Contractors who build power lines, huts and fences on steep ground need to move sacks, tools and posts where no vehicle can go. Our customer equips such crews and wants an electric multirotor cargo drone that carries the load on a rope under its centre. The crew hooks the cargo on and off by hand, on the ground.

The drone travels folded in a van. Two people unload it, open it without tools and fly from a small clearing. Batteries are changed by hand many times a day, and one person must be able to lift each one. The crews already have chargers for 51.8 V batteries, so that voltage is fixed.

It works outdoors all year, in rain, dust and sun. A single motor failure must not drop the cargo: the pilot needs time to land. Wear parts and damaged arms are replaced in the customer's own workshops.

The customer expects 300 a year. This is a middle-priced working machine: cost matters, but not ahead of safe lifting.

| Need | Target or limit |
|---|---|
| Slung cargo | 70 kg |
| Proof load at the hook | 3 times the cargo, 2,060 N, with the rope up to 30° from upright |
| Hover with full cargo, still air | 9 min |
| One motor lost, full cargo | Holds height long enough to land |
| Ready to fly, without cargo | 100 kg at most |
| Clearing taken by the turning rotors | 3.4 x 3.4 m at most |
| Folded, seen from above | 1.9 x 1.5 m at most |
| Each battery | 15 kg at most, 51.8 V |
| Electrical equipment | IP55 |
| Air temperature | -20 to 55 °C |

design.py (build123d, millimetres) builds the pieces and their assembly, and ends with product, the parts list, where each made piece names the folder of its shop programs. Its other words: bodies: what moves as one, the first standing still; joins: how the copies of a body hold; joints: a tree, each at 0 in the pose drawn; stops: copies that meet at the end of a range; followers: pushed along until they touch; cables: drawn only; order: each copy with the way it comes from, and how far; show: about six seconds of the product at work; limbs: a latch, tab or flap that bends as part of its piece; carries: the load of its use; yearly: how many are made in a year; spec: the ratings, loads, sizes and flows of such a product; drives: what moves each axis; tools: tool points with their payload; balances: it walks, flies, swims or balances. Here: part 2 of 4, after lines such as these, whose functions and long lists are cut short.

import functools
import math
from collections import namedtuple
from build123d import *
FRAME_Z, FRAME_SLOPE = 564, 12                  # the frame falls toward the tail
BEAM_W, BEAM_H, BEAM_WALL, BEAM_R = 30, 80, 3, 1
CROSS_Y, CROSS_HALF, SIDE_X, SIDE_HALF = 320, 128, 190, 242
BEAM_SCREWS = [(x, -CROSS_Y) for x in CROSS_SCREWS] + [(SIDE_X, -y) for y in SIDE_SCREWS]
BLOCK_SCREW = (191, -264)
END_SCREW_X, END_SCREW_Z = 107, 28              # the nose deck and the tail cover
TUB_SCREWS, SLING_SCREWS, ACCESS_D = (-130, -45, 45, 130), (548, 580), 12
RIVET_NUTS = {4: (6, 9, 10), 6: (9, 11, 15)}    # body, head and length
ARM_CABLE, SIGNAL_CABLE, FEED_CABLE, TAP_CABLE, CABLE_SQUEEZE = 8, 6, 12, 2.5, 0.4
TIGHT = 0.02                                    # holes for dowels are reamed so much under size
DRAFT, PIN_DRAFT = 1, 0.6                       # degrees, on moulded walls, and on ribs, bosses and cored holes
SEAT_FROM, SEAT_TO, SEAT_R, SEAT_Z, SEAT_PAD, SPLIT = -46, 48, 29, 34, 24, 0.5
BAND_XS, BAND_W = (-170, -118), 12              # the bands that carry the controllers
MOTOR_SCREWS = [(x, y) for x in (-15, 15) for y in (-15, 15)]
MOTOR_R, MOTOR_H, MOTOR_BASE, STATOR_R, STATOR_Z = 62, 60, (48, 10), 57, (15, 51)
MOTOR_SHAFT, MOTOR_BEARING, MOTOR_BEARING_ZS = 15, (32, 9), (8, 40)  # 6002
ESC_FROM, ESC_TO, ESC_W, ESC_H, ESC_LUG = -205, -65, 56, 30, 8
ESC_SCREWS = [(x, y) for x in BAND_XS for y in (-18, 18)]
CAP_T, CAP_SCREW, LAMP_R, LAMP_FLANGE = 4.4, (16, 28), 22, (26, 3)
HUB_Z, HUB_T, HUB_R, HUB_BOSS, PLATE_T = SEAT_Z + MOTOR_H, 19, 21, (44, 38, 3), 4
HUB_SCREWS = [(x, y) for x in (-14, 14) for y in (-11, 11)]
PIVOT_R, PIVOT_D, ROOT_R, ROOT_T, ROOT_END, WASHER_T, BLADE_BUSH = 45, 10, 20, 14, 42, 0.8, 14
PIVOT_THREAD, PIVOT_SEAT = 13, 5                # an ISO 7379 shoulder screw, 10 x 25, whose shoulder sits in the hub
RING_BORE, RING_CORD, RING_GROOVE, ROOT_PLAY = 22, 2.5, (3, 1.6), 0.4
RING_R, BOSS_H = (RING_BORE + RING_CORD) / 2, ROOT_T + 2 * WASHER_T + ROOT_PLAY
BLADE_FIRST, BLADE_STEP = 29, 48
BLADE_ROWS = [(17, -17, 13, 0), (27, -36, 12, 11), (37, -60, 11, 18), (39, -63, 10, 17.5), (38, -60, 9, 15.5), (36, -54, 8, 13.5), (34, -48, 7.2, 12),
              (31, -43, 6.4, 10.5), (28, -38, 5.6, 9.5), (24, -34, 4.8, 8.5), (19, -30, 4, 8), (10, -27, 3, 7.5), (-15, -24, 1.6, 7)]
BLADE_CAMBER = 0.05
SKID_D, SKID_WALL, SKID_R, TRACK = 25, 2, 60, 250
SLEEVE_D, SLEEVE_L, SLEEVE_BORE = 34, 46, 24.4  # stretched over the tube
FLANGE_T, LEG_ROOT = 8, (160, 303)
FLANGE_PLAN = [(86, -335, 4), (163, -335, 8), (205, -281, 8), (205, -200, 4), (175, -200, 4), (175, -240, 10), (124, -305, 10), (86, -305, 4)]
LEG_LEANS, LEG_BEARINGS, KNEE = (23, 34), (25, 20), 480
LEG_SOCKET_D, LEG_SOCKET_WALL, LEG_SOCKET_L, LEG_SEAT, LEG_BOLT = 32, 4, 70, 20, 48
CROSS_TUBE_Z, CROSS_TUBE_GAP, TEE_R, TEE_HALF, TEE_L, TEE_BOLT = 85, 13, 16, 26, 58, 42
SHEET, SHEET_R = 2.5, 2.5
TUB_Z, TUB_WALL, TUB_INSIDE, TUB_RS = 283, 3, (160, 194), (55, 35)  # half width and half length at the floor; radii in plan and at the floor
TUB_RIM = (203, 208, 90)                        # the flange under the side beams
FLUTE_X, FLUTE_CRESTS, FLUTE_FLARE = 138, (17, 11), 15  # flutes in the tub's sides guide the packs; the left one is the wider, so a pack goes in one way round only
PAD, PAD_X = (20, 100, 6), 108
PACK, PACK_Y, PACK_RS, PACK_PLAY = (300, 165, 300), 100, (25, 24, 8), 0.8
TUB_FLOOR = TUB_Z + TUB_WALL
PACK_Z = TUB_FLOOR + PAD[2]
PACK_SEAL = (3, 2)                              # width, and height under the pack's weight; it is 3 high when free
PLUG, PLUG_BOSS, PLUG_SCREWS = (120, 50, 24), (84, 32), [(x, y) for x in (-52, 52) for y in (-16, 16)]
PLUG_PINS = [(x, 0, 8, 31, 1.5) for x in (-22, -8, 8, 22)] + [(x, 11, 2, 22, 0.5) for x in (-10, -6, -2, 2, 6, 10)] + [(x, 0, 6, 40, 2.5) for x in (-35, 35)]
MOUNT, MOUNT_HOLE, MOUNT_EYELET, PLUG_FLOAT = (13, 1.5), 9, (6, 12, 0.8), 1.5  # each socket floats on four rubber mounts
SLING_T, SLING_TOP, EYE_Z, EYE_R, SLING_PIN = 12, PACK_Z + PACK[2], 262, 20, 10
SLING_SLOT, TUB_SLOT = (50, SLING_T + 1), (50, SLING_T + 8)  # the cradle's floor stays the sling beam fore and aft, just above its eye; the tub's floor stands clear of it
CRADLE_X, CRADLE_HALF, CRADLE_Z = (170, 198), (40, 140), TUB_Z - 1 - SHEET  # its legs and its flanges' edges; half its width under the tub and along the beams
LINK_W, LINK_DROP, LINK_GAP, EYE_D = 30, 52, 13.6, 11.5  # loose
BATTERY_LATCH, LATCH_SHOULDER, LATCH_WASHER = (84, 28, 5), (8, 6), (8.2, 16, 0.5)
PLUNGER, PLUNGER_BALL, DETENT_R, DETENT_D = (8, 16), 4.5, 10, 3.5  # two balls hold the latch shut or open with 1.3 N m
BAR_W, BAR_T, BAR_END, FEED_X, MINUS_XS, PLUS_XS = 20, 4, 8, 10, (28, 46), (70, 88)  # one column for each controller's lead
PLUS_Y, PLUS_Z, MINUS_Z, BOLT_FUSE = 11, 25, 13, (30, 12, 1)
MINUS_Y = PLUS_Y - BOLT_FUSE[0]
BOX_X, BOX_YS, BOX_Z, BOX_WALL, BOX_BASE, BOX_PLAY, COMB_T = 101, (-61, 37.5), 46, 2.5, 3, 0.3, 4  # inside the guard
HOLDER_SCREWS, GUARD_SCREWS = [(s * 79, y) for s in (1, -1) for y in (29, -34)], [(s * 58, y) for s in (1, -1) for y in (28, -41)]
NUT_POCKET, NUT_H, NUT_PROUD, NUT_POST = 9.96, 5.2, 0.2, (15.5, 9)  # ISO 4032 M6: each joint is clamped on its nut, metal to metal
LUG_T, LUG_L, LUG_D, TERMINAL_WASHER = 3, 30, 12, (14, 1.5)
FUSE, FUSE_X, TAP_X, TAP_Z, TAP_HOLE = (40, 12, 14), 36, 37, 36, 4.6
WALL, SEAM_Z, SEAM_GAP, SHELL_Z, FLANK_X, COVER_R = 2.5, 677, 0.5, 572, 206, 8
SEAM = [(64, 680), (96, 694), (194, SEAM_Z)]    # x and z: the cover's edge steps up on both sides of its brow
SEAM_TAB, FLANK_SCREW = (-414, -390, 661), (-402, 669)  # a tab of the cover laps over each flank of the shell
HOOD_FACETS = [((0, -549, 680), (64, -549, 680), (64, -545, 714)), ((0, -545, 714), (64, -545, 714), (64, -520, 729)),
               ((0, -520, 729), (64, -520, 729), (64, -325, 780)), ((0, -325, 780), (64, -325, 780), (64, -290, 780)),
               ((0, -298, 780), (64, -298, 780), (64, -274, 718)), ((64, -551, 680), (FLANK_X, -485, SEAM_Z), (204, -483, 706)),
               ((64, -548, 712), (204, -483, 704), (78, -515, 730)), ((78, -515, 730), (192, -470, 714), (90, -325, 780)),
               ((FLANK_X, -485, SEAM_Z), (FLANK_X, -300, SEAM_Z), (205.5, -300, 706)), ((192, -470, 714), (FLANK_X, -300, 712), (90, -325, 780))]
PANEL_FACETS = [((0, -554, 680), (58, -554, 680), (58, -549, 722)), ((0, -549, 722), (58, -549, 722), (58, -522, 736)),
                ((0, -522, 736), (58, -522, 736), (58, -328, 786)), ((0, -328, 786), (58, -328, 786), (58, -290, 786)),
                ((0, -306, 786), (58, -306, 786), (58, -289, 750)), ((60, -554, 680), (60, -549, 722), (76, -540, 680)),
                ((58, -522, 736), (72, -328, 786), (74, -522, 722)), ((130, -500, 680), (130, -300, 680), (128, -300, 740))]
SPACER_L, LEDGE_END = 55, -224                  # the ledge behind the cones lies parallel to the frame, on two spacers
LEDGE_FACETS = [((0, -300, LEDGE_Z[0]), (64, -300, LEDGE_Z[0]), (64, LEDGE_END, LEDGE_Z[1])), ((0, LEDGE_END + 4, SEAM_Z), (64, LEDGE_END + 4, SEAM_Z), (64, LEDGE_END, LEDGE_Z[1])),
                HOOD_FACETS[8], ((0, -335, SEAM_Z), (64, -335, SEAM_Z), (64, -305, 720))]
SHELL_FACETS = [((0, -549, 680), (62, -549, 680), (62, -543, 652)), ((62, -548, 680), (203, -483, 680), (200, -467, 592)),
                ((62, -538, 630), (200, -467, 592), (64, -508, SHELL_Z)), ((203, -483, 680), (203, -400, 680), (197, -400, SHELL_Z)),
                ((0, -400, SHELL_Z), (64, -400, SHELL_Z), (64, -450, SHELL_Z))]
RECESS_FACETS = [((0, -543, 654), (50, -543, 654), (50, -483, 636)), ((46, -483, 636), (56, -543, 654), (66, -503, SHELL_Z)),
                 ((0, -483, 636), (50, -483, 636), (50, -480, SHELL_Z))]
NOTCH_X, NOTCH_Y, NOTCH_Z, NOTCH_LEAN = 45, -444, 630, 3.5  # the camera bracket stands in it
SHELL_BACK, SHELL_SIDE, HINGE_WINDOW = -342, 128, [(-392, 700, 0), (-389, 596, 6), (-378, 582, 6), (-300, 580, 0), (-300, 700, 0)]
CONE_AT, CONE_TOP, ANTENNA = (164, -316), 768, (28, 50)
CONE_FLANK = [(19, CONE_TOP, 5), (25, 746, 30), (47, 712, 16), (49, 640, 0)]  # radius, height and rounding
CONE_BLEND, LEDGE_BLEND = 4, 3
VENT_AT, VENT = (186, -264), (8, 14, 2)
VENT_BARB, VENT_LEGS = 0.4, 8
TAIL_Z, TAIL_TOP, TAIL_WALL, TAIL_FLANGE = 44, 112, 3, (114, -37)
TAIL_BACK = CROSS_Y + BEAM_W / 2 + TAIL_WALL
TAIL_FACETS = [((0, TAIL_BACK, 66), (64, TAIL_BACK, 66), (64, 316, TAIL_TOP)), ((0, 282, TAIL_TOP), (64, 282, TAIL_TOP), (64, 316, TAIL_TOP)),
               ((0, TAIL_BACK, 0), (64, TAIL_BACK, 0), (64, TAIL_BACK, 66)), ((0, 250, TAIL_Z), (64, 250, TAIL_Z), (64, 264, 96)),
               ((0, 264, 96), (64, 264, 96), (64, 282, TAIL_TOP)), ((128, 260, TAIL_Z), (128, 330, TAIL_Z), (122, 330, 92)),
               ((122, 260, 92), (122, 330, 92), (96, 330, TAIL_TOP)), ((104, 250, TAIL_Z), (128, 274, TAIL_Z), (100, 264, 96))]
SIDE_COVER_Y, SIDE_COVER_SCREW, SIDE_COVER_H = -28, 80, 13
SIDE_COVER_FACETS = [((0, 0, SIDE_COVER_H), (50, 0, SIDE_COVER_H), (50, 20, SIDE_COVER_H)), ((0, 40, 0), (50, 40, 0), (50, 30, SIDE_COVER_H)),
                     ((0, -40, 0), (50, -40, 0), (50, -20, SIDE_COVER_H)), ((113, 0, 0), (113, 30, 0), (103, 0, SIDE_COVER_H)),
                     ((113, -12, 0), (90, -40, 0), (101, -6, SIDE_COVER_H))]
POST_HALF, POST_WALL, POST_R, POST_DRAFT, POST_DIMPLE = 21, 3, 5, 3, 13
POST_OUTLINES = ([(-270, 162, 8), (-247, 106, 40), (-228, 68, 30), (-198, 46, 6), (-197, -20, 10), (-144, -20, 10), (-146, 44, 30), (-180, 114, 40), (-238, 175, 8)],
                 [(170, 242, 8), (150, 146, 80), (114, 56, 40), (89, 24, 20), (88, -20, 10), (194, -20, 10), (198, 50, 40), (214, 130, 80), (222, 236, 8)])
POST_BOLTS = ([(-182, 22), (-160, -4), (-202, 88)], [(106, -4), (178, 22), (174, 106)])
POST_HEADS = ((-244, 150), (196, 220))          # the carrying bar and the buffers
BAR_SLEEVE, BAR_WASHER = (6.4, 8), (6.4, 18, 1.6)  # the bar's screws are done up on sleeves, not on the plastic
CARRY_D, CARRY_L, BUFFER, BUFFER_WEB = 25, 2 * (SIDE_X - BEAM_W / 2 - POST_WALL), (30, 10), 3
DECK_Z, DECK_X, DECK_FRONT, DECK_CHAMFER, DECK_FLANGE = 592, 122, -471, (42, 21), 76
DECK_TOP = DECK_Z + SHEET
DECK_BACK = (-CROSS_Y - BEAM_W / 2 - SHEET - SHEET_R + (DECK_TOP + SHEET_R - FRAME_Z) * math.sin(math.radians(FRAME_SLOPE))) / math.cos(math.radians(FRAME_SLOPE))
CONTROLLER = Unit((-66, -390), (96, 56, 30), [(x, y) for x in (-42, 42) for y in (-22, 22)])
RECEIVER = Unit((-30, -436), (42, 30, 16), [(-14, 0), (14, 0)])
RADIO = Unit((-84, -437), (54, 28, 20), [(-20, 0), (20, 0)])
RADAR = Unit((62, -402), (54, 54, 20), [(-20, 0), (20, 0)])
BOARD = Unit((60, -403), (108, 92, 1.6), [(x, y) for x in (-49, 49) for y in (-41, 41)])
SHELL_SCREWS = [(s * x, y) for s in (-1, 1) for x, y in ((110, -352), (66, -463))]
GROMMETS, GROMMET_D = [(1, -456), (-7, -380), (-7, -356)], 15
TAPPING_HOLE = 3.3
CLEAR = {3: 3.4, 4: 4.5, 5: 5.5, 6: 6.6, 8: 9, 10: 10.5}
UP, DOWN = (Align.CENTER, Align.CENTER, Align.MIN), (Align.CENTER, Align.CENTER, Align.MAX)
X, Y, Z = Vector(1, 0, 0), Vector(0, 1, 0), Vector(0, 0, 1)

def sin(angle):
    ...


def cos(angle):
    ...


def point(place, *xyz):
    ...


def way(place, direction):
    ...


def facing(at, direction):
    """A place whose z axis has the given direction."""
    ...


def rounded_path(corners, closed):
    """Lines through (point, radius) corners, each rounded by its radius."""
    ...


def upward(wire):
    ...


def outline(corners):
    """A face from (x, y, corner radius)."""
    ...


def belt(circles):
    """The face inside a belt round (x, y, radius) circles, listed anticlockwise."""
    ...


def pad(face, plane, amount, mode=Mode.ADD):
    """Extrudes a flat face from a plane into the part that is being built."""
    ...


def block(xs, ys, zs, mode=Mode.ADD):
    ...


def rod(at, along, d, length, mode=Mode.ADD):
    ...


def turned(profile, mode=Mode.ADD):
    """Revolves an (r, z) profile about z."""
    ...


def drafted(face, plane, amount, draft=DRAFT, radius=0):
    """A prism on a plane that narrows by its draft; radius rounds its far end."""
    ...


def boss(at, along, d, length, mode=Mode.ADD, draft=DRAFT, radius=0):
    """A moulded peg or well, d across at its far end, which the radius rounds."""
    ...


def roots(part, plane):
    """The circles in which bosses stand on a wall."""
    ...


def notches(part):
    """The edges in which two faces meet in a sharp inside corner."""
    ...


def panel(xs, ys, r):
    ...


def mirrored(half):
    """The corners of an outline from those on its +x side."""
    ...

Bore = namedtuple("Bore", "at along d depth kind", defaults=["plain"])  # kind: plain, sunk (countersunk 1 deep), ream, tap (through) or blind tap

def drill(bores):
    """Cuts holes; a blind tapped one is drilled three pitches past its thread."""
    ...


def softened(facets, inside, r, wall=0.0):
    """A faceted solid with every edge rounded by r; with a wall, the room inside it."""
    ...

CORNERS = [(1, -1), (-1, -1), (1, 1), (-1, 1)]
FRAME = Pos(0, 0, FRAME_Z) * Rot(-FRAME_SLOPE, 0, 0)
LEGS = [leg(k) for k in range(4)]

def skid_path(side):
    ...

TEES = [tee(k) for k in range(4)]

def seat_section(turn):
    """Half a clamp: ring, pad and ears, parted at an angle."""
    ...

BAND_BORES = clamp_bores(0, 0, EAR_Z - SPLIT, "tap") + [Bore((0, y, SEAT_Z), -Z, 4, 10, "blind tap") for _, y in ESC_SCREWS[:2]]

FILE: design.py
def make_controller_band():
    """Half a band round the tube; two halves carry a controller."""
    with BuildPart() as part:
        pad(seat_section(0), Plane.YZ.offset(-BAND_W / 2), BAND_W)
        drill(BAND_BORES)
    return part.part


def cap_body():
    with BuildSketch() as plan:
        Circle(SEAT_R + 1)
        RectangleRounded(2 * SEAT_PAD, 2 * SEAT_Z - 1, 4)
        fillet([v for v in plan.vertices() if abs(math.hypot(v.X, v.Y) - SEAT_R - 1) < 0.01 and abs(v.Y) > 1], 4)
    return drafted(plan.sketch.face(), Plane.XY, CAP_T)


def make_head_cap():
    with BuildPart() as part:
        add(cap_body())
        boss((0, 0, 0), Z, 2 * LAMP_FLANGE[0] + 0.6, LAMP_FLANGE[1], Mode.SUBTRACT)
        boss((0, 0, 0), Z, 2 * LAMP_R + 0.6, CAP_T, Mode.SUBTRACT)
        for sx, sy in CORNERS:
            boss((sx * CAP_SCREW[0], sy * CAP_SCREW[1], 0), Z, CLEAR[3], CAP_T, Mode.SUBTRACT)
    return part.part


def make_tip_lamp():
    with BuildPart() as part:
        with BuildSketch(Plane.XZ):
            with BuildLine():
                Polyline((0, 22), (0, -10), (20, -10), (20, 0), (LAMP_FLANGE[0], 0), LAMP_FLANGE, (LAMP_R, LAMP_FLANGE[1]), (LAMP_R, 11))
                ThreePointArc((LAMP_R, 11), (12, 19), (0, 22))
            make_face()
        revolve(axis=Axis.Z)
    return part.part


STATOR_BORES = [Bore((x, y, 0), Z, 6, MOTOR_BASE[1], "tap") for x, y in MOTOR_SCREWS]
BELL_BORES = [Bore((x, y, MOTOR_H), -Z, 5, 9, "tap") for x, y in HUB_SCREWS]
STATOR_TEETH, WINDING_RS = 18, (38, 52)


def make_motor_stator():
    """Base, bearing tower and laminated core."""
    (base, high), (low, top), seat = MOTOR_BASE, STATOR_Z, MOTOR_BEARING[0] / 2
    first, second = MOTOR_BEARING_ZS[0] + MOTOR_BEARING[1], MOTOR_BEARING_ZS[1]
    with BuildPart() as part:
        turned([(seat, 0), (base - 2, 0), (base, 2), (base, high), (20, high), (20, 30), (33, 30), (33, low), (STATOR_R, low), (STATOR_R, top), (33, top),
                (33, 35), (20, 35), (20, 49), (seat, 49), (seat, second), (seat - 2, second), (seat - 2, first), (seat, first)])
        with Locations((0, 0, low)), PolarLocations(WINDING_RS[0], STATOR_TEETH):
            Box(20, 7, top - low, align=(Align.MIN, Align.CENTER, Align.MIN), mode=Mode.SUBTRACT)
        drill(STATOR_BORES)
    return part.part


def make_motor_winding():
    (low, top), (inner, outer) = STATOR_Z, WINDING_RS
    with BuildPart() as part:
        for z in (low - 4, top):
            turned([(inner, z), (outer, z), (outer, z + 4), (inner, z + 4)])
        with Locations((0, 0, low)), PolarLocations(inner + 0.5, STATOR_TEETH):
            Box(outer - inner - 1, 6.6, top - low, align=(Align.MIN, Align.CENTER, Align.MIN))
    return part.part


def make_motor_bearing():
    (outer, width), r = MOTOR_BEARING, MOTOR_SHAFT / 2
    with BuildPart() as part:
        turned([(r, 0), (10.2, 0), (10.2, 0.6), (13.5, 0.6), (13.5, 0), (outer / 2, 0), (outer / 2, width), (13.5, width), (13.5, width - 0.6), (10.2, width - 0.6), (10.2, width), (r, width)])
    return part.part


def make_motor_bell():
    """Vented bell with its magnet ring, shaft and circlip."""
    r, (low, top), magnets = MOTOR_SHAFT / 2 - 0.02, STATOR_Z, STATOR_R + 0.5
    clip, shoulder = MOTOR_BEARING_ZS[0] - 0.05, MOTOR_BEARING_ZS[1] + MOTOR_BEARING[1] + 0.05
    with BuildPart() as part:
        turned([(0, 4), (r, 4), (r, clip - 1), (10, clip - 1), (10, clip), (r, clip), (r, shoulder), (10, shoulder), (10, 51), (24, 51), (28, 57), (59.5, 57), (59.5, top), (magnets, top),
                (magnets, low), (59.5, low), (59.5, 13), (MOTOR_R, 13), (MOTOR_R, MOTOR_H - 3), (MOTOR_R - 3, MOTOR_H), (r, MOTOR_H), (r, MOTOR_H + 4), (0, MOTOR_H + 4)])
        with Locations((0, 0, top + 1.5)), PolarLocations(58, 12):
            Box(6, 20, 3.5, align=(Align.MIN, Align.CENTER, Align.MIN), mode=Mode.SUBTRACT)
        with BuildSketch(Plane.XY.offset(MOTOR_H)) as vents:
            with PolarLocations(44, 10):
                SlotOverall(20, 10)
        extrude(vents.sketch, amount=-4, mode=Mode.SUBTRACT)
        drill(BELL_BORES)
    return part.part


def make_motor_controller():
    with BuildPart() as part:
        block((ESC_FROM, ESC_TO), (-ESC_W / 2, ESC_W / 2), (0, ESC_H))
        chamfer(part.edges().filter_by(Axis.Z), 4)
        with Locations(((ESC_FROM + ESC_TO) / 2, 0, ESC_H)), GridLocations(0, 6, 1, 8):
            Box(ESC_TO - ESC_FROM, 3.5, 9, align=DOWN, mode=Mode.SUBTRACT)
        with Locations(((ESC_FROM + ESC_TO) / 2, 0, ESC_H)), GridLocations(14, 0, 9, 1):
            Box(4, ESC_W, 9, align=DOWN, mode=Mode.SUBTRACT)
        drill([Bore((x, y, ESC_H), -Z, d, depth) for x, y in ESC_SCREWS for d, depth in ((CLEAR[4], ESC_H), (9, ESC_H - ESC_LUG))])
    return part.part


# ================================================================ propeller
HUB_PLAN = [(-PIVOT_R, 0, HUB_R), (PIVOT_R, 0, HUB_R)]
HUB_PIVOTS = [Bore((s * PIVOT_R, 0, HUB_T), -Z, 8, HUB_T, "tap") for s in (1, -1)]
HUB_SEATS = [Bore(b.at, -Z, PIVOT_D, PIVOT_SEAT) for b in HUB_PIVOTS]
HUB_BORES = [Bore((x, y, HUB_T + BOSS_H), -Z, CLEAR[5], HUB_T + BOSS_H) for x, y in HUB_SCREWS]
HUB_PILOT = Bore((0, 0, HUB_T + BOSS_H), -Z, MOTOR_SHAFT, HUB_T + BOSS_H, "ream")
PLATE_PIVOTS = [Bore((s * PIVOT_R, 0, PLATE_T), -Z, PIVOT_D + 0.03, PLATE_T, "ream") for s in (1, -1)]


def make_propeller_hub():
    with BuildPart() as part:
        pad(belt(HUB_PLAN), Plane.XY, HUB_T)
        with BuildSketch(Plane.XY.offset(HUB_T)):
            RectangleRounded(*HUB_BOSS)
        extrude(amount=BOSS_H)
        width, depth = RING_GROOVE
        with BuildSketch(Plane.XY.offset(HUB_T)):
            with GridLocations(2 * PIVOT_R, 0, 2, 1):
                Circle(RING_R + width / 2)
                Circle(RING_R - width / 2, mode=Mode.SUBTRACT)
        extrude(amount=-depth, mode=Mode.SUBTRACT)
        drill([*HUB_BORES, *HUB_PIVOTS, HUB_PILOT])
        drill(HUB_SEATS)
    return part.part


def make_clamp_plate():
    with BuildPart() as part:
        pad(belt(HUB_PLAN), Plane.XY, PLATE_T)
        drill([Bore((x, y, 0), Z, CLEAR[5], PLATE_T) for x, y in HUB_SCREWS] + PLATE_PIVOTS)
    return part.part


def blade_point(k, hand, angle):
    """A point round a cambered section, sheared to its pitch."""
    lead, trail, thick, pitch = BLADE_ROWS[k]
    y, camber = (lead + trail) / 2 + (lead - trail) / 2 * cos(angle), BLADE_CAMBER * (lead - trail) * min(k, 3) / 3
    z = thick * 0.46 * sin(angle) * (1 + 0.45 * cos(angle)) + camber * sin(angle) ** 2 + y * math.tan(math.radians(pitch))
    return Vector(BLADE_FIRST + k * BLADE_STEP, hand * y, z)


def blade_section(k, hand):
    points = [blade_point(k, hand, angle) for angle in range(-90, 270, 18)]
    return Wire([Edge.make_spline(points, periodic=True, parameters=list(range(len(points) + 1)))])


def blade(hand):
    """Carbon skins on a foam core, with a solid root."""
    with BuildPart() as part:
        pad(outline([(-ROOT_R, -ROOT_R, ROOT_R), (ROOT_END, -ROOT_R, 5), (ROOT_END, ROOT_R, 5), (-ROOT_R, ROOT_R, ROOT_R)]), Plane.XY.offset(-ROOT_T / 2), ROOT_T)
        add(Solid.make_loft([blade_section(k, hand) for k in range(len(BLADE_ROWS))]))
        drill([Bore((0, 0, ROOT_T / 2), -Z, BLADE_BUSH, ROOT_T)])
    return part.part


def make_blade_ring():
    with BuildPart() as part:
        Torus(RING_R, RING_CORD / 2)
    return part.part


PIVOT_GRIP = PIVOT_SEAT + BOSS_H + PLATE_T


def shoulder_screw(d, grip, thread, length, head, high, key):
    with BuildPart() as part:
        turned([(0, high), (head / 2 - 0.6, high), (head / 2, high - 0.6), (head / 2, 0), (d / 2 - 0.01, 0), (d / 2 - 0.01, -grip), (thread / 2, -grip), (thread / 2, -grip - length), (0, -grip - length)])
        with BuildSketch(Plane.XY.offset(high)):
            RegularPolygon(key / 2, 6, major_radius=False)
        extrude(amount=-0.6 * high, mode=Mode.SUBTRACT)
    return part.part


# ================================================================ undercarriage
def skid_bores(side):
    corners = [k for k in range(4) if CORNERS[k][0] == side]
    return ([Bore(point(LEGS[k], 0, SKID_D / 2, LEG_BOLT), way(LEGS[k], -Y), CLEAR[5], SKID_D) for k in corners]
            + [Bore(point(TEES[k], 0, 0, SKID_D / 2), way(TEES[k], -Z), CLEAR[5], SKID_D) for k in corners])


def skid(side):
    path = skid_path(side)
    with BuildPart() as part:
        with BuildSketch(Plane(path @ 0, z_dir=path % 0)):
            Circle(SKID_D / 2)
            Circle(SKID_D / 2 - SKID_WALL, mode=Mode.SUBTRACT)
        sweep(path=path)
        drill(skid_bores(side))
    return part.part


def make_skid_left():
    return skid(1)


def make_skid_right():
    return skid(-1)


LEG_SOCKET_BORES = [Bore((0, LEG_SOCKET_D / 2, LEG_BOLT), -Y, CLEAR[5], LEG_SOCKET_D)]
LEG_BORE = SKID_D + 0.3


def leg_socket(lean):
    with BuildPart() as part:
        rod((0, 0, LEG_SOCKET_L), -Z, LEG_SOCKET_D, 2 * LEG_SOCKET_L)
        split(bisect_by=Plane((0, 0, 0), z_dir=(sin(lean), 0, cos(lean))))
        drill([Bore((0, 0, LEG_SOCKET_L), -Z, d, depth) for d, depth in ((LEG_SOCKET_D - 2 * LEG_SOCKET_WALL, 2 * LEG_SOCKET_L), (LEG_BORE, LEG_SOCKET_L - LEG_SEAT))])
        drill(LEG_SOCKET_BORES)
    return part.part


def make_leg_socket_front():
    return leg_socket(LEG_LEANS[0])


def make_leg_socket_rear():
    return leg_socket(LEG_LEANS[1])


FLANGE_BORES = [Bore((x, y, FLANGE_T / 2), -Z, CLEAR[5], FLANGE_T) for x, y in BEAM_SCREWS + [BLOCK_SCREW]]


def make_leg_flange():
    with BuildPart() as part:
        pad(outline(FLANGE_PLAN), Plane.XY.offset(-FLANGE_T / 2), FLANGE_T)
        drill(FLANGE_BORES)
    return part.part


CROSS_TUBE_L = 2 * (TRACK - CROSS_TUBE_GAP)
CROSS_TUBE_BORES = [Bore((x, 0, SKID_D / 2), -Z, CLEAR[5], SKID_D) for x in (TEE_BOLT, 2 * TRACK - TEE_BOLT)]


def make_cross_tube():
    with BuildPart() as part:
        rod((CROSS_TUBE_GAP, 0, 0), X, SKID_D, CROSS_TUBE_L)
        drill([Bore((0, 0, 0), X, SKID_D - 2 * SKID_WALL, 2 * TRACK)] + CROSS_TUBE_BORES)
    return part.part


TEE_TOP, SHUT_OFF = TEE_R + 0.4, 3              # the mould shuts on the leaning ends


def tee_body():
    with BuildPart() as part:
        rod((0, -TEE_HALF, 0), Y, 2 * TEE_R, 2 * TEE_HALF)
        rod((0, 0, 0), X, 2 * TEE_R - 1, TEE_L)
        pad(outline([(0, 1 - TEE_HALF, 0), (TEE_R + 2, 1 - TEE_HALF, 3), (TEE_L - 14, -14, 0), (TEE_L - 14, 14, 0), (TEE_R + 2, TEE_HALF - 1, 3), (0, TEE_HALF - 1, 0)]), Plane.XY, SPLIT + 2.5)
        for x in (0, TEE_BOLT):
            boss((x, 0, 0), Z, 11, TEE_TOP, draft=10)
        add(drafted(panel((-2 * TEE_R, TEE_L), (-TEE_HALF, TEE_HALF), 0), Plane.XY.offset(SPLIT), 2 * TEE_R, SHUT_OFF), mode=Mode.INTERSECT)
    return part.part


def make_tee_clamp():
    """Half a tee; two are bolted round the skid and the cross tube."""
    with BuildPart() as part:
        add(tee_body())
        drill([Bore((0, -TEE_HALF, 0), Y, SKID_D, 2 * TEE_HALF), Bore((TEE_L, 0, 0), -X, SKID_D - 0.02, TEE_L)])
        drill([Bore((x, 0, 0), Z, CLEAR[5], TEE_R + 1) for x in (0, TEE_BOLT)])
    return part.part


def ring(bore, outside, height):
    with BuildPart() as part:
        Cylinder(outside / 2, height, align=UP)
        Hole(bore / 2)
    return part.part


def make_skid_sleeve():
    return ring(SLEEVE_BORE, SLEEVE_D, SLEEVE_L)


# ================================================================ battery bay
TUB_RIM_PLANE = Plane(FRAME).offset(-BEAM_H / 2)
TUB_BORES = [Bore(point(FRAME, s * SIDE_X, y, -BEAM_H / 2), way(FRAME, -Z), CLEAR[6], TUB_WALL) for s in (1, -1) for y in TUB_SCREWS]


def flute(side, y, grown):
    """The ridge that a flute makes inside the tub, grown all round."""
    crest, reach = FLUTE_CRESTS[side < 0], 60
    plan = outline([(side * x, y + s * (crest + (x - FLUTE_X) * math.tan(math.radians(FLUTE_FLARE))), r)
                    for x, s, r in ((FLUTE_X, -1, 10), (FLUTE_X + reach, -1, 10), (FLUTE_X + reach, 1, 10), (FLUTE_X, 1, 10))])
    return drafted(upward(plan.outer_wire().offset_2d(grown)), Plane.XY.offset(TUB_Z - 1), PACK[2] + 20)


@functools.cache
def tub_body(wall):
    """The tub's outside, drawn on past its rim, or with a wall the room inside it."""
    high = PACK[2] + 10
    grown = TUB_WALL - wall + high * math.tan(math.radians(DRAFT))
    half_x, half_y = (size + grown for size in TUB_INSIDE)
    with BuildPart() as part:
        add(drafted(panel((-half_x, half_x), (-half_y, half_y), TUB_RS[0] + grown), Plane((0, 0, TUB_FLOOR + high), x_dir=X, z_dir=-Z), high + TUB_WALL - wall, radius=TUB_RS[1] + TUB_WALL - wall))
        add([flute(sx, sy * PACK_Y, wall - TUB_WALL or 0.01) for sx, sy in CORNERS], mode=Mode.SUBTRACT)
        fillet([e for e in part.edges(Select.NEW) if e.center().Z < TUB_FLOOR + high - 1], 2 + TUB_WALL - wall)
    return part.part


def tub_openings():
    with BuildSketch() as floor:
        RectangleRounded(*TUB_SLOT, 3)
        with Locations((0, PACK_Y), (0, -PACK_Y)):
            RectangleRounded(*(size + 2 * PLUG_FLOAT for size in PLUG_BOSS), 5)
            with Locations(*PLUG_SCREWS):
                Circle(MOUNT_HOLE / 2)
    return floor.sketch.faces()


@functools.cache
def tub_outside():
    half_x, half_y, r = TUB_RIM
    with BuildPart() as part:
        add(drafted(panel((-half_x, half_x), (-half_y, half_y), r), Plane((0, 0, FRAME_Z + 10), x_dir=X, z_dir=-Z), 2 * BEAM_H, PIN_DRAFT))
        split(bisect_by=TUB_RIM_PLANE.offset(-TUB_WALL))
        add(tub_body(0))
        split(bisect_by=TUB_RIM_PLANE, keep=Keep.BOTTOM)
        fillet(part.faces().filter_by(TUB_RIM_PLANE).sort_by(Axis(TUB_RIM_PLANE.origin, TUB_RIM_PLANE.z_dir))[0].inner_wires()[0].edges(), 1.5)
    return part.part


def tub_moulding():
    with BuildPart() as part:
        add(tub_outside())
        add(tub_body(TUB_WALL), mode=Mode.SUBTRACT)
        fillet(part.faces().filter_by(TUB_RIM_PLANE).sort_by(Axis(TUB_RIM_PLANE.origin, TUB_RIM_PLANE.z_dir))[-1].inner_wires()[0].edges(), 3)
        for opening in tub_openings():
            pad(opening, Plane.XY.offset(TUB_Z), TUB_WALL, Mode.SUBTRACT)
    return part.part


def make_battery_tub():
    """Hangs under the side beams by its rim; rain drains through the slot and round the sockets."""
    with BuildPart() as part:
        add(tub_moulding())
        drill(TUB_BORES)
    return part.part


CRADLE_BORES = [b._replace(depth=TUB_WALL + SHEET) for b in TUB_BORES]


def make_tub_cradle():
    """Bent from sheet round the tub: its floor stays the sling beam, and its flanges share the tub's screws."""
    (x, edge), (low, high), t, r = CRADLE_X, CRADLE_HALF, SHEET, SHEET_R
    top = -BEAM_H / 2 - TUB_WALL
    joint = top - 20
    slot_x, slot_y = (size / 2 for size in SLING_SLOT)
    on_frame = lambda y, z: (*tuple(point(FRAME, 0, y, z))[1:], 0)
    with BuildPart() as part:
        pad(outline(mirrored([(x + t, CRADLE_Z, r + t), (x + t, FRAME_Z + 50, 0), (x, FRAME_Z + 50, 0), (x, CRADLE_Z + t, r)])), Plane.XZ.offset(-200), 400)
        split(bisect_by=Plane(FRAME).offset(joint), keep=Keep.BOTTOM)
        for s in (1, -1):
            pad(outline([(s * x, joint, 0), (s * (x + t), joint, 0), (s * (x + t), top - t, r), (s * edge, top - t, 0), (s * edge, top, 0), (s * x, top, r + t)]),
                Plane(FRAME * Plane.XZ.offset(-200).location), 400)
        pad(outline([(-low, TUB_Z - 20, 0), (low, TUB_Z - 20, 0), (low, TUB_Z + 20, 20), on_frame(high, -BEAM_H), on_frame(high, 0),
                     on_frame(-high, 0), on_frame(-high, -BEAM_H), (-low, TUB_Z + 20, 20)]), Plane.YZ.offset(-300), 600, Mode.INTERSECT)
        pad(panel((-slot_x, slot_x), (-slot_y, slot_y), 3), Plane.XY.offset(CRADLE_Z), t, Mode.SUBTRACT)
        drill(CRADLE_BORES)
    return part.part


PAD_PLAN = mirrored([(PAD[0] / 2, s * PAD[1] / 2, 4) for s in (-1, 1)])


def make_battery_pad():
    with BuildPart() as part:
        pad(outline(PAD_PLAN), Plane.XY, PAD[2])
    return part.part


PLUG_Z = TUB_Z - MOUNT[1]


def make_battery_pack():
    w, d, h = PACK
    with BuildPart() as part:
        Box(w, d, h, align=UP)
        fillet(part.edges().filter_by(Axis.Z), PACK_RS[0])
        fillet(part.edges().group_by(Axis.Z)[0], PACK_RS[1])
        fillet(part.edges().group_by(Axis.Z)[-1], PACK_RS[2])
        add([Pos(0, 0, -PACK_Z) * flute(s, 0, PACK_PLAY) for s in (1, -1)], mode=Mode.SUBTRACT)
        with Locations(*[(0, s * d / 2, z) for s in (1, -1) for z in range(60, 250, 30)]):
            Box(w - 80, 4, 8, mode=Mode.SUBTRACT)
        pad(outline([(-80, h, 0), (-62, h, 0), (-56, h + 22, 4), (56, h + 22, 4), (62, h, 0), (80, h, 0), (68, h + 34, 8), (-68, h + 34, 8)]), Plane.XZ.offset(-11), 22)
        drill([Bore((x, y, 0), Z, pin + 0.1, high + PLUG_Z - PACK_Z + 3) for x, y, pin, high, _ in PLUG_PINS])
    return part.part


def make_pack_seal():
    """Closed-cell ring round the contacts on a pack's underside, drawn as the socket presses it."""
    width, high = PACK_SEAL
    with BuildPart() as part:
        with BuildSketch():
            RectangleRounded(*PLUG_BOSS, 5)
            RectangleRounded(*(size - 2 * width for size in PLUG_BOSS), 2, mode=Mode.SUBTRACT)
        extrude(amount=high)
    return part.part


PLUG_BORES = [Bore((x, y, 0), -Z, 4, 12, "blind tap") for x, y in PLUG_SCREWS]


def make_battery_socket():
    with BuildPart() as part:
        with BuildSketch():
            RectangleRounded(*PLUG[:2], 6)
        extrude(amount=-PLUG[2])
        with BuildSketch():
            RectangleRounded(*PLUG_BOSS, 5)
        extrude(amount=PACK_Z - PLUG_Z - PACK_SEAL[1])
        for x, y, pin, high, tip in PLUG_PINS:
            rod((x, y, 0), Z, pin, high - 2 * tip)
            with Locations((x, y, high - 2 * tip)):
                Cone(pin / 2, pin / 2 - tip, 2 * tip, align=UP)
        drill(PLUG_BORES)
    return part.part


MOUNT_TOP = TUB_WALL + MOUNT[1] + MOUNT_EYELET[2]


def make_mount_eyelet():
    (tube, flange, t), low = MOUNT_EYELET, -MOUNT[1]
    with BuildPart() as part:
        turned([(2.15, low), (tube / 2, low), (tube / 2, MOUNT_TOP - t), (flange / 2, MOUNT_TOP - t), (flange / 2, MOUNT_TOP), (2.15, MOUNT_TOP)])
    return part.part


LATCH_Z = SLING_TOP + LATCH_SHOULDER[1] - BATTERY_LATCH[2] - LATCH_WASHER[2]
DETENT_DEPTH = PLUNGER_BALL / 2 - math.sqrt(PLUNGER_BALL ** 2 - DETENT_D ** 2) / 2
DETENT_BORES = [Bore((DETENT_R * cos(turn), DETENT_R * sin(turn), BATTERY_LATCH[2]), -Z, DETENT_D, BATTERY_LATCH[2]) for turn in range(0, 360, 90)]


def make_battery_latch():
    length, width, t = BATTERY_LATCH
    with BuildPart() as part:
        pad(belt([(0, (width - length) / 2, width / 2), (0, (length - width) / 2, width / 2)]), Plane.XY, t)
        drill([Bore((0, 0, 0), Z, LATCH_SHOULDER[0] + 0.2, t), *DETENT_BORES])
    return part.part


def make_plunger_body():
    """The spring inside is."""
    with BuildPart() as part:
        Cylinder(PLUNGER[0] / 2, PLUNGER[1], align=DOWN)
        drill([Bore((0, 0, 0), -Z, PLUNGER_BALL + 0.06, PLUNGER_BALL + 0.5)])
    return part.part


def make_plunger_ball():
    with BuildPart() as part:
        Sphere(PLUNGER_BALL / 2)
    return part.part


SLING_X = SIDE_X - BEAM_W / 2
SLING_BORES = ([Bore((s * SLING_X, 0, z), -s * X, 6, 17, "blind tap") for s in (1, -1) for z in SLING_SCREWS] + [Bore((0, 0, SLING_TOP), -Z, 6, 14, "blind tap")]
               + [Bore((s * DETENT_R, 0, SLING_TOP), -Z, PLUNGER[0], PLUNGER[1] + 2, "blind tap") for s in (1, -1)])
SLING_EYE = Bore((0, -SLING_T / 2, EYE_Z), Y, EYE_D, SLING_T)
SLING_WINDOW = [(0, EYE_Z + 46, 10), (138, SLING_TOP - 56, 10), (138, SLING_TOP - 26, 10), (-138, SLING_TOP - 26, 10), (-138, SLING_TOP - 56, 10)]


def sling_plate():
    """A triangle: its top is the strut between the side beams, its tip the eye."""
    half = [(EYE_R, EYE_Z - EYE_R, EYE_R), (EYE_R, EYE_Z + 30, 30), (SLING_X - 12, SLING_SCREWS[0] - 14, 12), (SLING_X, SLING_SCREWS[0] - 12, 2), (SLING_X, SLING_TOP, 3)]
    with BuildSketch() as plate:
        add(outline(mirrored(half)))
        add(outline(SLING_WINDOW), mode=Mode.SUBTRACT)
    return plate.sketch.face()


def make_sling_beam():
    with BuildPart() as part:
        pad(sling_plate(), Plane.XZ.offset(-SLING_T / 2), SLING_T)
        drill(SLING_BORES + [SLING_EYE])
    return part.part


LINK_END, LINK_SLOT_END = -LINK_DROP - LINK_W / 2, -EYE_R - 1
LINK_BORES = [Bore((0, -LINK_W / 2, 0), Y, SLING_PIN + 0.2, LINK_W), Bore((SLING_T / 2, 0, -LINK_DROP), -X, EYE_D, SLING_T)]


def link_profile():
    r, t = LINK_W / 2, SLING_T / 2
    return Plane.XZ.offset(-r) * outline([(r, r, r), (-r, r, r), (-r, -34, 2), (-t, -34, 5.5), (-t, LINK_END, 0), (t, LINK_END, 0), (t, -34, 5.5), (r, -34, 2)])


def make_sling_link():
    """A fork on the eye, and a tongue across it for the swivel."""
    r, end = LINK_W / 2, LINK_END
    with BuildPart() as part:
        extrude(link_profile(), LINK_W, dir=-Y)
        pad(outline([(r, LINK_W, 0), (-r, LINK_W, 0), (-r, end, r), (r, end, r)]), Plane.YZ.offset(-r), LINK_W, Mode.INTERSECT)
        pad(belt([(0, LINK_SLOT_END, LINK_GAP / 2), (0, LINK_W, LINK_GAP / 2)]), Plane.YZ.offset(-r), LINK_W, Mode.SUBTRACT)
        drill(LINK_BORES)
    return part.part


HOOK_NECK, HOOK_R, HOOK_D, HOOK_DROP = -48, 22, 14, -105


def make_swivel_jaw():
    r = LINK_W / 2
    with BuildPart() as part:
        pad(belt([(0, -22, 12), (0, 0, 12)]), Plane.YZ.offset(-r), LINK_W)
        rod((0, 0, -20), -Z, 38, -20 - HOOK_NECK)
        block((-LINK_GAP / 2, LINK_GAP / 2), (-20, 20), (-19, 20), Mode.SUBTRACT)
        drill([Bore((-r, 0, 0), X, SLING_PIN + 0.2, LINK_W), Bore((0, 0, HOOK_NECK), Z, HOOK_D + 0.2, 10)])
        rod((0, 0, HOOK_NECK + 8), Z, 24.2, 8.2, Mode.SUBTRACT)
    return part.part


def make_cargo_hook():
    """Shank, bowl and sprung gate of the swivel hook."""
    low = HOOK_DROP - HOOK_R
    path = rounded_path([(Vector(0, 0, HOOK_NECK + 9), 0), (Vector(0, 0, -64), 16), (Vector(-HOOK_R, 0, -88), 16), (Vector(-HOOK_R, 0, low), HOOK_R - 1),
                         (Vector(HOOK_R, 0, low), HOOK_R - 1), (Vector(HOOK_R, 0, -92), 0)], False)
    with BuildPart() as part:
        with BuildSketch(Plane(path @ 0, z_dir=path % 0)):
            Circle(HOOK_D / 2)
        sweep(path=path)
        rod((0, 0, HOOK_NECK + 8), Z, 24, 8)
        pad(belt([(1, -57, 1.5), (HOOK_R - 3, -95, 1.5)]), Plane.XZ.offset(-4), 8)
    return part.part


# ================================================================ bus bars: z away from the crossbeam, y up
SPREAD = lambda xs: [s * x for s in (1, -1) for x in xs]
MINUS_NUTS = [(x, MINUS_Y, MINUS_Z) for x in (-FEED_X, *SPREAD(MINUS_XS))]
PLUS_NUTS = [(x, PLUS_Y, PLUS_Z) for x in (FEED_X, *SPREAD(PLUS_XS))]
FUSED_NUTS = [(x, MINUS_Y, PLUS_Z + BAR_T) for x in SPREAD(PLUS_XS)]
BUS_NUTS = MINUS_NUTS + PLUS_NUTS + FUSED_NUTS
# where each lug lies: the plus feed and the four fused leads, then the minus feed and the four returns
LUG_SEATS = [(x, y, z + t) for nuts, t in ((PLUS_NUTS[:1], BAR_T), (FUSED_NUTS, BOLT_FUSE[2]), (MINUS_NUTS, BAR_T)) for x, y, z in nuts]
TERMINALS = [(x, y, z + LUG_T) for x, y, z in LUG_SEATS] + [(x, y, z + BAR_T + BOLT_FUSE[2]) for x, y, z in PLUS_NUTS[1:]]


def bar(nuts):
    with BuildPart() as part:
        with BuildSketch():
            RectangleRounded(2 * (max(nuts)[0] + BAR_END), BAR_W, 2)
        extrude(amount=BAR_T)
        drill([Bore((x, 0, 0), Z, CLEAR[6], BAR_T) for x, _, _ in nuts])
    return part.part


def make_bus_bar():
    return bar(MINUS_NUTS)


def make_fuse_bar():
    return bar(PLUS_NUTS)


GUARD_BOSS = (9.5, 5, 16)                       # outside, its core from the back, and the head left for the screw


def nut_pocket():
    """Its lower half grips the nut, and its upper half leads it in."""
    with BuildPart() as part:
        with BuildSketch(Plane.XY.offset(-NUT_H / 2)) as hexagon:
            RegularPolygon(NUT_POCKET / 2, 6, major_radius=False, rotation=30)
        extrude(hexagon.sketch, amount=-NUT_H / 2)
        extrude(hexagon.sketch, amount=NUT_H / 2, taper=-5)
    return part.part


def holder_cores():
    _, core, head = GUARD_BOSS
    with BuildPart() as part:
        for x, y in GUARD_SCREWS:
            boss((x, y, 0), Z, core, BOX_Z - head, draft=PIN_DRAFT)
    return part.part

def make_bus_holder():
    """Each nut is pressed into a hollow post, and stands proud of it; the rim and the guard's skirt shut out rain."""
    half, (low, top), (post, hollow), (outside, _, head) = BOX_X - BOX_PLAY, BOX_YS, NUT_POST, GUARD_BOSS
    rim = BOX_BASE + 5
    with BuildPart() as part:
        add(drafted(panel((-half, half), (low, top - BOX_PLAY), 3), Plane.XY, rim))
        add(drafted(panel((1.5 - half, half - 1.5), (-top + 2 * low, top - BOX_PLAY - 1.5), 1.5), Plane((0, 0, rim), x_dir=-X, z_dir=-Z), rim - BOX_BASE, radius=1), mode=Mode.SUBTRACT)
        pad(outline([(low - 1, BOX_BASE, 0), (low + COMB_T, BOX_BASE, 0), (low + COMB_T + 1, rim, 0), (low - 1, rim, 0)]), Plane.YZ.offset(-BOX_X), 2 * BOX_X, Mode.SUBTRACT)
        for x, y, z in BUS_NUTS:
            boss((x, y, BOX_BASE), Z, post, z - NUT_PROUD - BOX_BASE, draft=PIN_DRAFT)
        for x, y in GUARD_SCREWS:
            boss((x, y, BOX_BASE), Z, outside, BOX_Z - BOX_BASE, draft=PIN_DRAFT)
        fillet(roots(part, Plane.XY.offset(BOX_BASE)), 0.8)
        for x, y, z in BUS_NUTS:
            boss((x, y, z), -Z, hollow - 0.5, z - BOX_BASE, Mode.SUBTRACT, PIN_DRAFT, 1)
        for x, y in GUARD_SCREWS:
            boss((x, y, BOX_Z), -Z, TAPPING_HOLE - 0.1, head - 3, Mode.SUBTRACT, PIN_DRAFT)
        add(holder_cores(), mode=Mode.SUBTRACT)
        with Locations(*BUS_NUTS):
            add(nut_pocket(), mode=Mode.SUBTRACT)
        drill([Bore((x, y, 0), Z, CLEAR[4], BOX_BASE) for x, y in HOLDER_SCREWS])
    return part.part


def guard_body(wall):
    """The guard, drawn on past its open side, or with a wall the room inside it."""
    (low, top), t = BOX_YS, BOX_WALL - wall
    return drafted(panel((-BOX_X - t, BOX_X + t), (low - 20 - t, top + t), 3 + t), Plane.XY.offset(SPLIT), BOX_Z + t - SPLIT, radius=2 + t)


GUARD_MOUTH = Plane((0, BOX_YS[0], BOX_Z), z_dir=(0, cos(3), -sin(3)))


def make_bus_guard():
    """A hood over the bars, shut on top, in front and at both ends; the cable comb shuts it below."""
    with BuildPart() as part:
        add(guard_body(0))
        add(guard_body(BOX_WALL), mode=Mode.SUBTRACT)
        split(bisect_by=GUARD_MOUTH)
        drill([Bore((x, y, BOX_Z), Z, CLEAR[4], BOX_WALL) for x, y in GUARD_SCREWS])
    return part.part


COMB_PLAN = mirrored([(BOX_X, BOX_BASE, 0), (BOX_X - BOX_Z * math.tan(math.radians(DRAFT)), BOX_Z, 2)])
COMB_HOLES = ([(x, z + LUG_D / 2, (FEED_CABLE if abs(x) == FEED_X else ARM_CABLE) - CABLE_SQUEEZE) for x, _, z in LUG_SEATS]
              + [(x, TAP_Z, TAP_HOLE) for x in SPREAD([TAP_X])])


def make_cable_comb():
    """Rubber wall under the bars: x along them, y away from the crossbeam. It stretches over each lug, and squeezes the cable."""
    with BuildPart() as part:
        pad(outline(COMB_PLAN), Plane.XY, COMB_T)
        drill([Bore((x, y, 0), Z, d, COMB_T) for x, y, d in COMB_HOLES])
    return part.part


def make_bolt_fuse():
    """MIDI fuse link, ISO 8820-5, with holes for M6."""
    pitch, width, t = BOLT_FUSE
    with BuildPart() as part:
        pad(belt([(0, 0, width / 2), (0, -pitch, width / 2)]), Plane.XY, t)
        block((-width / 2, width / 2), (-8, 8 - pitch), (0, 7))
        drill([Bore((0, y, 0), Z, 6.4, t) for y in (0, -pitch)])
    return part.part


def make_terminal_screw():
    """Cap screw with a captive conical washer, which is done up flat."""
    washer, t = TERMINAL_WASHER
    with BuildPart() as part:
        add(Pos(0, 0, t) * cap_screw(6, 16))
        Cylinder(washer / 2, t, align=UP)
    return part.part


def make_fuse_holder():
    with BuildPart() as part:
        Box(*FUSE, align=(Align.CENTER, Align.MIN, Align.CENTER))
        fillet(part.edges().filter_by(Axis.X).group_by(Axis.Y)[-1], 4)
    return part.part


def make_cable_lug():
    with BuildPart() as part:
        pad(belt([(0, 0, 7), (13, 0, 5.5)]), Plane.XY, LUG_T)
        rod((12, 0, LUG_D / 2 + 0.1), X, LUG_D, LUG_L - 12)
        drill([Bore((0, 0, 0), Z, 6.4, LUG_T)])
    return part.part


# ================================================================ covers and posts
NOSE, SHELL_INSIDE = (0, -420, 690), (0, -420, 640)


def on_facet(facet, side, line, direction):
    """The place where a line meets a facet, or its mirror image; z is square to the facet, on the side that the line points to."""
    a, b, c = (Vector(side * x, y, z) for x, y, z in facet)
    normal = (b - a).cross(c - a).normalized()
    return facing(Vector(line) + direction * (a - Vector(line)).dot(normal) / direction.dot(normal), normal * math.copysign(1, direction.dot(normal)))


FLANK_SCREWS = [on_facet(HOOD_FACETS[8], s, (0, *FLANK_SCREW), s * X) for s in (1, -1)]
VENTS = [on_facet(LEDGE_FACETS[0], s, (s * VENT_AT[0], VENT_AT[1], 0), Z) for s in (1, -1)]
LEDGE_SEATS = [FRAME * Pos(s * BLOCK_SCREW[0], BLOCK_SCREW[1], BEAM_H / 2) for s in (1, -1)]
LEDGE_SCREWS = [seat * Pos(0, 0, SPACER_L + WALL) for seat in LEDGE_SEATS]
COVER_BORES = [Bore(at.position, way(at, -Z), d, WALL + 1) for row, d in ((FLANK_SCREWS, CLEAR[4]), (LEDGE_SCREWS, CLEAR[5]), (VENTS, VENT[0])) for at in row]
SHELL_BORES = [Bore(point(at, 0, 0, -WALL - 1), way(at, -Z), RIVET_NUTS[4][0], WALL + 1) for at in FLANK_SCREWS]


def above_seam(drop=0.0):
    """All that lies above the cover's edge."""
    half = [(x, z - drop, 0) for x, z in SEAM] + [(300, SEAM_Z - drop, 0), (300, 1100, 0)]
    with BuildPart() as part:
        pad(outline(mirrored(half)), Plane.XZ.offset(100), 550)
    return part.part


def cover_side():
    """All that lies above the cover's edge and its two tabs."""
    front, rear, low = SEAM_TAB
    with BuildPart() as part:
        add(above_seam())
        tab = outline([(front - 6, SEAM_Z + 1, 0), (front, low, 4), (rear, low, 4), (rear + 6, SEAM_Z + 1, 0)])
        for s in (1, -1):
            pad(tab, Plane.YZ.offset(s * (FLANK_X - 10)), s * 100)
    return part.part


def antenna_cone(wall):
    profile = outline([(-30, CONE_FLANK[-1][1], 0), (-30, CONE_TOP, 0), *CONE_FLANK])
    with BuildPart() as part:
        with BuildSketch(Plane.XZ):
            add(profile)
            offset(amount=-wall)
            split(bisect_by=Plane.YZ)
        revolve(axis=Axis.Z)
    return part.part


@functools.cache
def hood(wall):
    """The nose cover's body, drawn on below its edge, or with a wall the room inside it."""
    foot = Plane.XY.offset(SEAM_TAB[2] - 5 - wall)
    ledge, cones = softened(LEDGE_FACETS, (0, -280, 690), 5, wall), [Pos(s * CONE_AT[0], CONE_AT[1]) * Rot(0, 0, 90) * antenna_cone(wall) for s in (1, -1)]
    with BuildPart() as part:
        add(softened(HOOD_FACETS, NOSE, COVER_R, wall))
        for feature, blend in ((ledge, LEDGE_BLEND), (cones, CONE_BLEND), (softened(PANEL_FACETS, NOSE, 5, wall), 0)):
            add(feature)
            split(bisect_by=foot)
            if blend and not wall:
                fillet(notches(part), blend)
    return part.part


@functools.cache
def cover_moulding():
    with BuildPart() as part:
        add(hood(0))
        add(hood(WALL), mode=Mode.SUBTRACT)
        add(cover_side(), mode=Mode.INTERSECT)
    return part.part


def make_nose_cover():
    """A faceted hood with a raised panel that ends in the brow, a cone for each antenna, and a ledge that runs back to the posts."""
    with BuildPart() as part:
        add(cover_moulding())
        drill(COVER_BORES)
    return part.part


def make_cover_vent():
    """Four barbed legs snap behind the cover's wall."""
    hole, head, high = VENT
    r, behind = hole / 2 - 0.1, -WALL - 0.1
    with BuildPart() as part:
        turned([(0, high), (head / 2 - 1, high), (head / 2, high - 1), (head / 2, 0), (r, 0), (r, behind), (hole / 2 + VENT_BARB, behind - 0.5),
                (r - 0.3, -VENT_LEGS), (r - 0.9, -VENT_LEGS), (r - 0.9, 0), (0, 0)])
        for turn in (0, 90):
            Box(head, 2, VENT_LEGS, rotation=(0, 0, turn), align=DOWN, mode=Mode.SUBTRACT)
    return part.part


SPACER_BORE = Bore((0, 0, SPACER_L), -Z, 5, 12, "blind tap")


@functools.cache
def shell_body(wall):
    """The shell with its flared recess, drawn on past its edges, or with a wall the room inside it."""
    with BuildPart() as part:
        add(softened(SHELL_FACETS, SHELL_INSIDE, COVER_R, wall))
        add(softened(RECESS_FACETS, (0, -560, 590), 3, -wall), mode=Mode.SUBTRACT)
        fillet(part.edges(Select.NEW), 4 - wall)
    return part.part


def shell_openings():
    """The notch for the camera bracket and the screws' wells, which the mould draws from below."""
    with BuildPart() as part:
        add(drafted(panel((-NOTCH_X, NOTCH_X), (-520, NOTCH_Y), 8), Plane.XY.offset(SHELL_Z - 1), NOTCH_Z - SHELL_Z + 1, NOTCH_LEAN, 2))
        for x, y in SHELL_SCREWS:
            boss((x, y, SHELL_Z - 1), Z, 9, DECK_Z - SHELL_Z - 2)
            rod((x, y, SHELL_Z), Z, CLEAR[4], DECK_Z - SHELL_Z)
    return part.part


@functools.cache
def shell_moulding():
    with BuildPart() as part:
        add(shell_body(0))
        add(shell_body(WALL), mode=Mode.SUBTRACT)
        add(above_seam(SEAM_GAP), mode=Mode.SUBTRACT)
        split(bisect_by=Plane((0, SHELL_BACK, SHELL_Z), z_dir=(0, -cos(3), -sin(3))))
        for s in (1, -1):
            pad(outline(HINGE_WINDOW), Plane.YZ.offset(s * SHELL_SIDE), s * 150, Mode.SUBTRACT)
        for x, y in SHELL_SCREWS:
            boss((x, y, SHELL_Z + 1), Z, 13, DECK_Z - SHELL_Z - 1)
        fillet(roots(part, Plane.XY.offset(SHELL_Z + WALL)), WALL / 2)
        add(shell_openings(), mode=Mode.SUBTRACT)
        with BuildSketch(Plane((*RADAR.at, SHELL_Z))):
            RectangleRounded(RADAR.size[0] + 2, RADAR.size[1] + 2, 4)
        extrude(amount=WALL, mode=Mode.SUBTRACT)
    return part.part


def make_nose_shell():
    with BuildPart() as part:
        add(shell_moulding())
        drill(SHELL_BORES)
    return part.part


def make_cover_spacer():
    with BuildPart() as part:
        with BuildSketch():
            RegularPolygon(4, 6, major_radius=False)
        extrude(amount=SPACER_L)
        Cylinder(2.5, 10, align=DOWN)
        drill([SPACER_BORE])
    return part.part


TAIL_INSIDE = (0, 300, 70)
STOP_SEAT = on_facet(TAIL_FACETS[0], 1, (0, 0, 88), Y)
TAIL_BORES = ([Bore((sx * END_SCREW_X, TAIL_BACK, sz * END_SCREW_Z), -Y, CLEAR[5], TAIL_WALL) for sx, sz in CORNERS]
              + [Bore(STOP_SEAT.position, way(STOP_SEAT, -Z), 16.5, TAIL_WALL)])


def tail_side():
    """All that lies above the tail cover's edge, which drops behind the crossbeam as a flange."""
    half, low = TAIL_FLANGE
    with BuildPart() as part:
        block((-300, 300), (100, 500), (TAIL_Z, 300))
        pad(outline(mirrored([(half, low, 6), (half + 5, TAIL_Z + 1, 0)])), Plane.XZ.offset(-500), 500 - CROSS_Y)
    return part.part


def tail_body(wall):
    return softened(TAIL_FACETS, TAIL_INSIDE, COVER_R, wall)


def tail_moulding():
    with BuildPart() as part:
        add(tail_body(0))
        add(tail_body(TAIL_WALL), mode=Mode.SUBTRACT)
        add(tail_side(), mode=Mode.INTERSECT)
    return part.part


def make_tail_cover():
    with BuildPart() as part:
        add(tail_moulding())
        drill(TAIL_BORES)
    return part.part


def side_cover_body(wall):
    return softened(SIDE_COVER_FACETS, (0, 0, 0), 5, wall)


def side_cover_wells():
    with BuildPart() as part:
        for x in SPREAD([SIDE_COVER_SCREW]):
            boss((x, 0, SIDE_COVER_H + 1), -Z, 9, SIDE_COVER_H + 1 - WALL)
    return part.part


def make_side_cover():
    """Lies on a side beam between the posts: x along the beam, z outward."""
    with BuildPart() as part:
        add(side_cover_body(0))
        add(side_cover_body(WALL), mode=Mode.SUBTRACT)
        split(bisect_by=Plane.XY)
        for x in SPREAD([SIDE_COVER_SCREW]):
            boss((x, 0, SIDE_COVER_H - 1), -Z, 13, SIDE_COVER_H - 1)
        fillet(roots(part, Plane.XY.offset(SIDE_COVER_H - WALL)), WALL / 2)
        add(side_cover_wells(), mode=Mode.SUBTRACT)
        drill([Bore((x, 0, 0), Z, CLEAR[4], WALL) for x in SPREAD([SIDE_COVER_SCREW])])
    return part.part


POST_SEAT = POST_HALF - POST_WALL


def post_body(k, hand, wall):
    """Half a post, from its middle plane outward, or with a wall the room inside it."""
    plan = outline([(hand * y, z, r) for y, z, r in POST_OUTLINES[k]])
    plan = upward(plan.outer_wire().offset_2d(-wall)) if wall else plan
    return drafted(plan, Plane((0, 0, 0), x_dir=hand * Y, z_dir=hand * X), POST_HALF - wall, POST_DRAFT, POST_R - wall)


def post_holes(k):
    """y, z, the hole and its dimple: for the bolts, and at the head for the carrying bar or the buffers."""
    return [(y, z, CLEAR[5], POST_DIMPLE) for y, z in POST_BOLTS[k]] + [(*POST_HEADS[k], *((BAR_SLEEVE[1] + 0.2, CARRY_D + 2), (CLEAR[5], 0))[k])]


def post_wells(k, hand):
    with BuildPart() as part:
        for y, z, _, dimple in post_holes(k):
            if dimple:
                boss((hand * (POST_HALF + 1), y, z), -hand * X, dimple, POST_WALL + 1, draft=POST_DRAFT, radius=1.2)
    return part.part


def post_half(k, hand):
    """Its dimples bear on the beam's side and its rim on the beam's top; above the beam the halves meet on hollow bosses."""
    with BuildPart() as part:
        add(post_body(k, hand, 0))
        add(post_body(k, hand, POST_WALL), mode=Mode.SUBTRACT)
        for y, z, hole, dimple in post_holes(k):
            if dimple:
                boss((hand * POST_SEAT, y, z), -hand * X, dimple + 3, POST_WALL, draft=40)
            if z > BEAM_H / 2:
                boss((hand * POST_SEAT, y, z), -hand * X, hole + 4.5, POST_SEAT)
        fillet(notches(part), 1.2)
        pad(outline([(0, -50, 0), (hand * BEAM_W / 2, -50, 0), (hand * BEAM_W / 2, BEAM_H / 2, 0), (0, BEAM_H / 2 + 0.3, 0)]), Plane.XZ.offset(-300), 600, Mode.SUBTRACT)
        add(post_wells(k, hand), mode=Mode.SUBTRACT)
        for y, z, hole, _ in post_holes(k):
            boss((0, y, z), hand * X, hole, POST_HALF, Mode.SUBTRACT, PIN_DRAFT)
    return part.part


def make_front_post_left_half():
    return post_half(0, 1)


def make_front_post_right_half():
    return post_half(0, -1)


def make_rear_post_left_half():
    return post_half(1, 1)


def make_rear_post_right_half():
    return post_half(1, -1)


def make_carry_bar():
    return ring(CARRY_D - 2 * SKID_WALL, CARRY_D, CARRY_L)


BAR_INSERT_BORE = Bore((0, 0, 0), -Z, 6, 16, "tap")


def make_bar_insert():
    with BuildPart() as part:
        Cylinder(CARRY_D / 2 - SKID_WALL + TIGHT, BAR_INSERT_BORE.depth, align=DOWN)
        drill([BAR_INSERT_BORE])
    return part.part


def make_buffer():
    with BuildPart() as part:
        Cylinder(BUFFER[0] / 2, BUFFER[1], align=UP)
        fillet(part.edges().sort_by(Axis.Z)[-1], 4)
        drill([Bore((0, 0, BUFFER[1]), -Z, d, depth) for d, depth in ((CLEAR[5], BUFFER[1]), (13, BUFFER[1] - BUFFER_WEB))])
    return part.part


# ================================================================ deck and electronics
def unit_screws(unit):
    return [(unit.at[0] + x, unit.at[1] + y) for x, y in unit.screws]


def deck_floor():
    cut, deep = DECK_CHAMFER
    half = [(DECK_X - cut, DECK_FRONT, 6), (DECK_X, DECK_FRONT + deep, 6), (DECK_X, DECK_BACK, 0)]
    with BuildSketch() as floor:
        add(outline(mirrored(half)))
        for d, holes in ((CLEAR[3], sum(map(unit_screws, (CONTROLLER, RECEIVER, RADIO, RADAR)), [])), (4.2, unit_screws(BOARD)), (5.4, SHELL_SCREWS), (GROMMET_D, GROMMETS)):
            with Locations(*holes):
                Circle(d / 2, mode=Mode.SUBTRACT)
    return floor.sketch.face()


def deck_flange():
    foot = point(FRAME.inverse(), 0, DECK_BACK, DECK_TOP + SHEET_R).Z
    with BuildSketch() as flange:
        add(outline([(-DECK_X, 0, 0), (DECK_X, 0, 0), (DECK_X, DECK_FLANGE, 8), (-DECK_X, DECK_FLANGE, 8)]))
        with Locations((0, DECK_FLANGE / 2 + 2)):
            RectangleRounded(170, 44, 10, mode=Mode.SUBTRACT)
        with Locations(*[(sx * END_SCREW_X, sz * END_SCREW_Z - foot) for sx, sz in CORNERS]):
            Circle(CLEAR[5] / 2, mode=Mode.SUBTRACT)
    return flange.sketch.face()
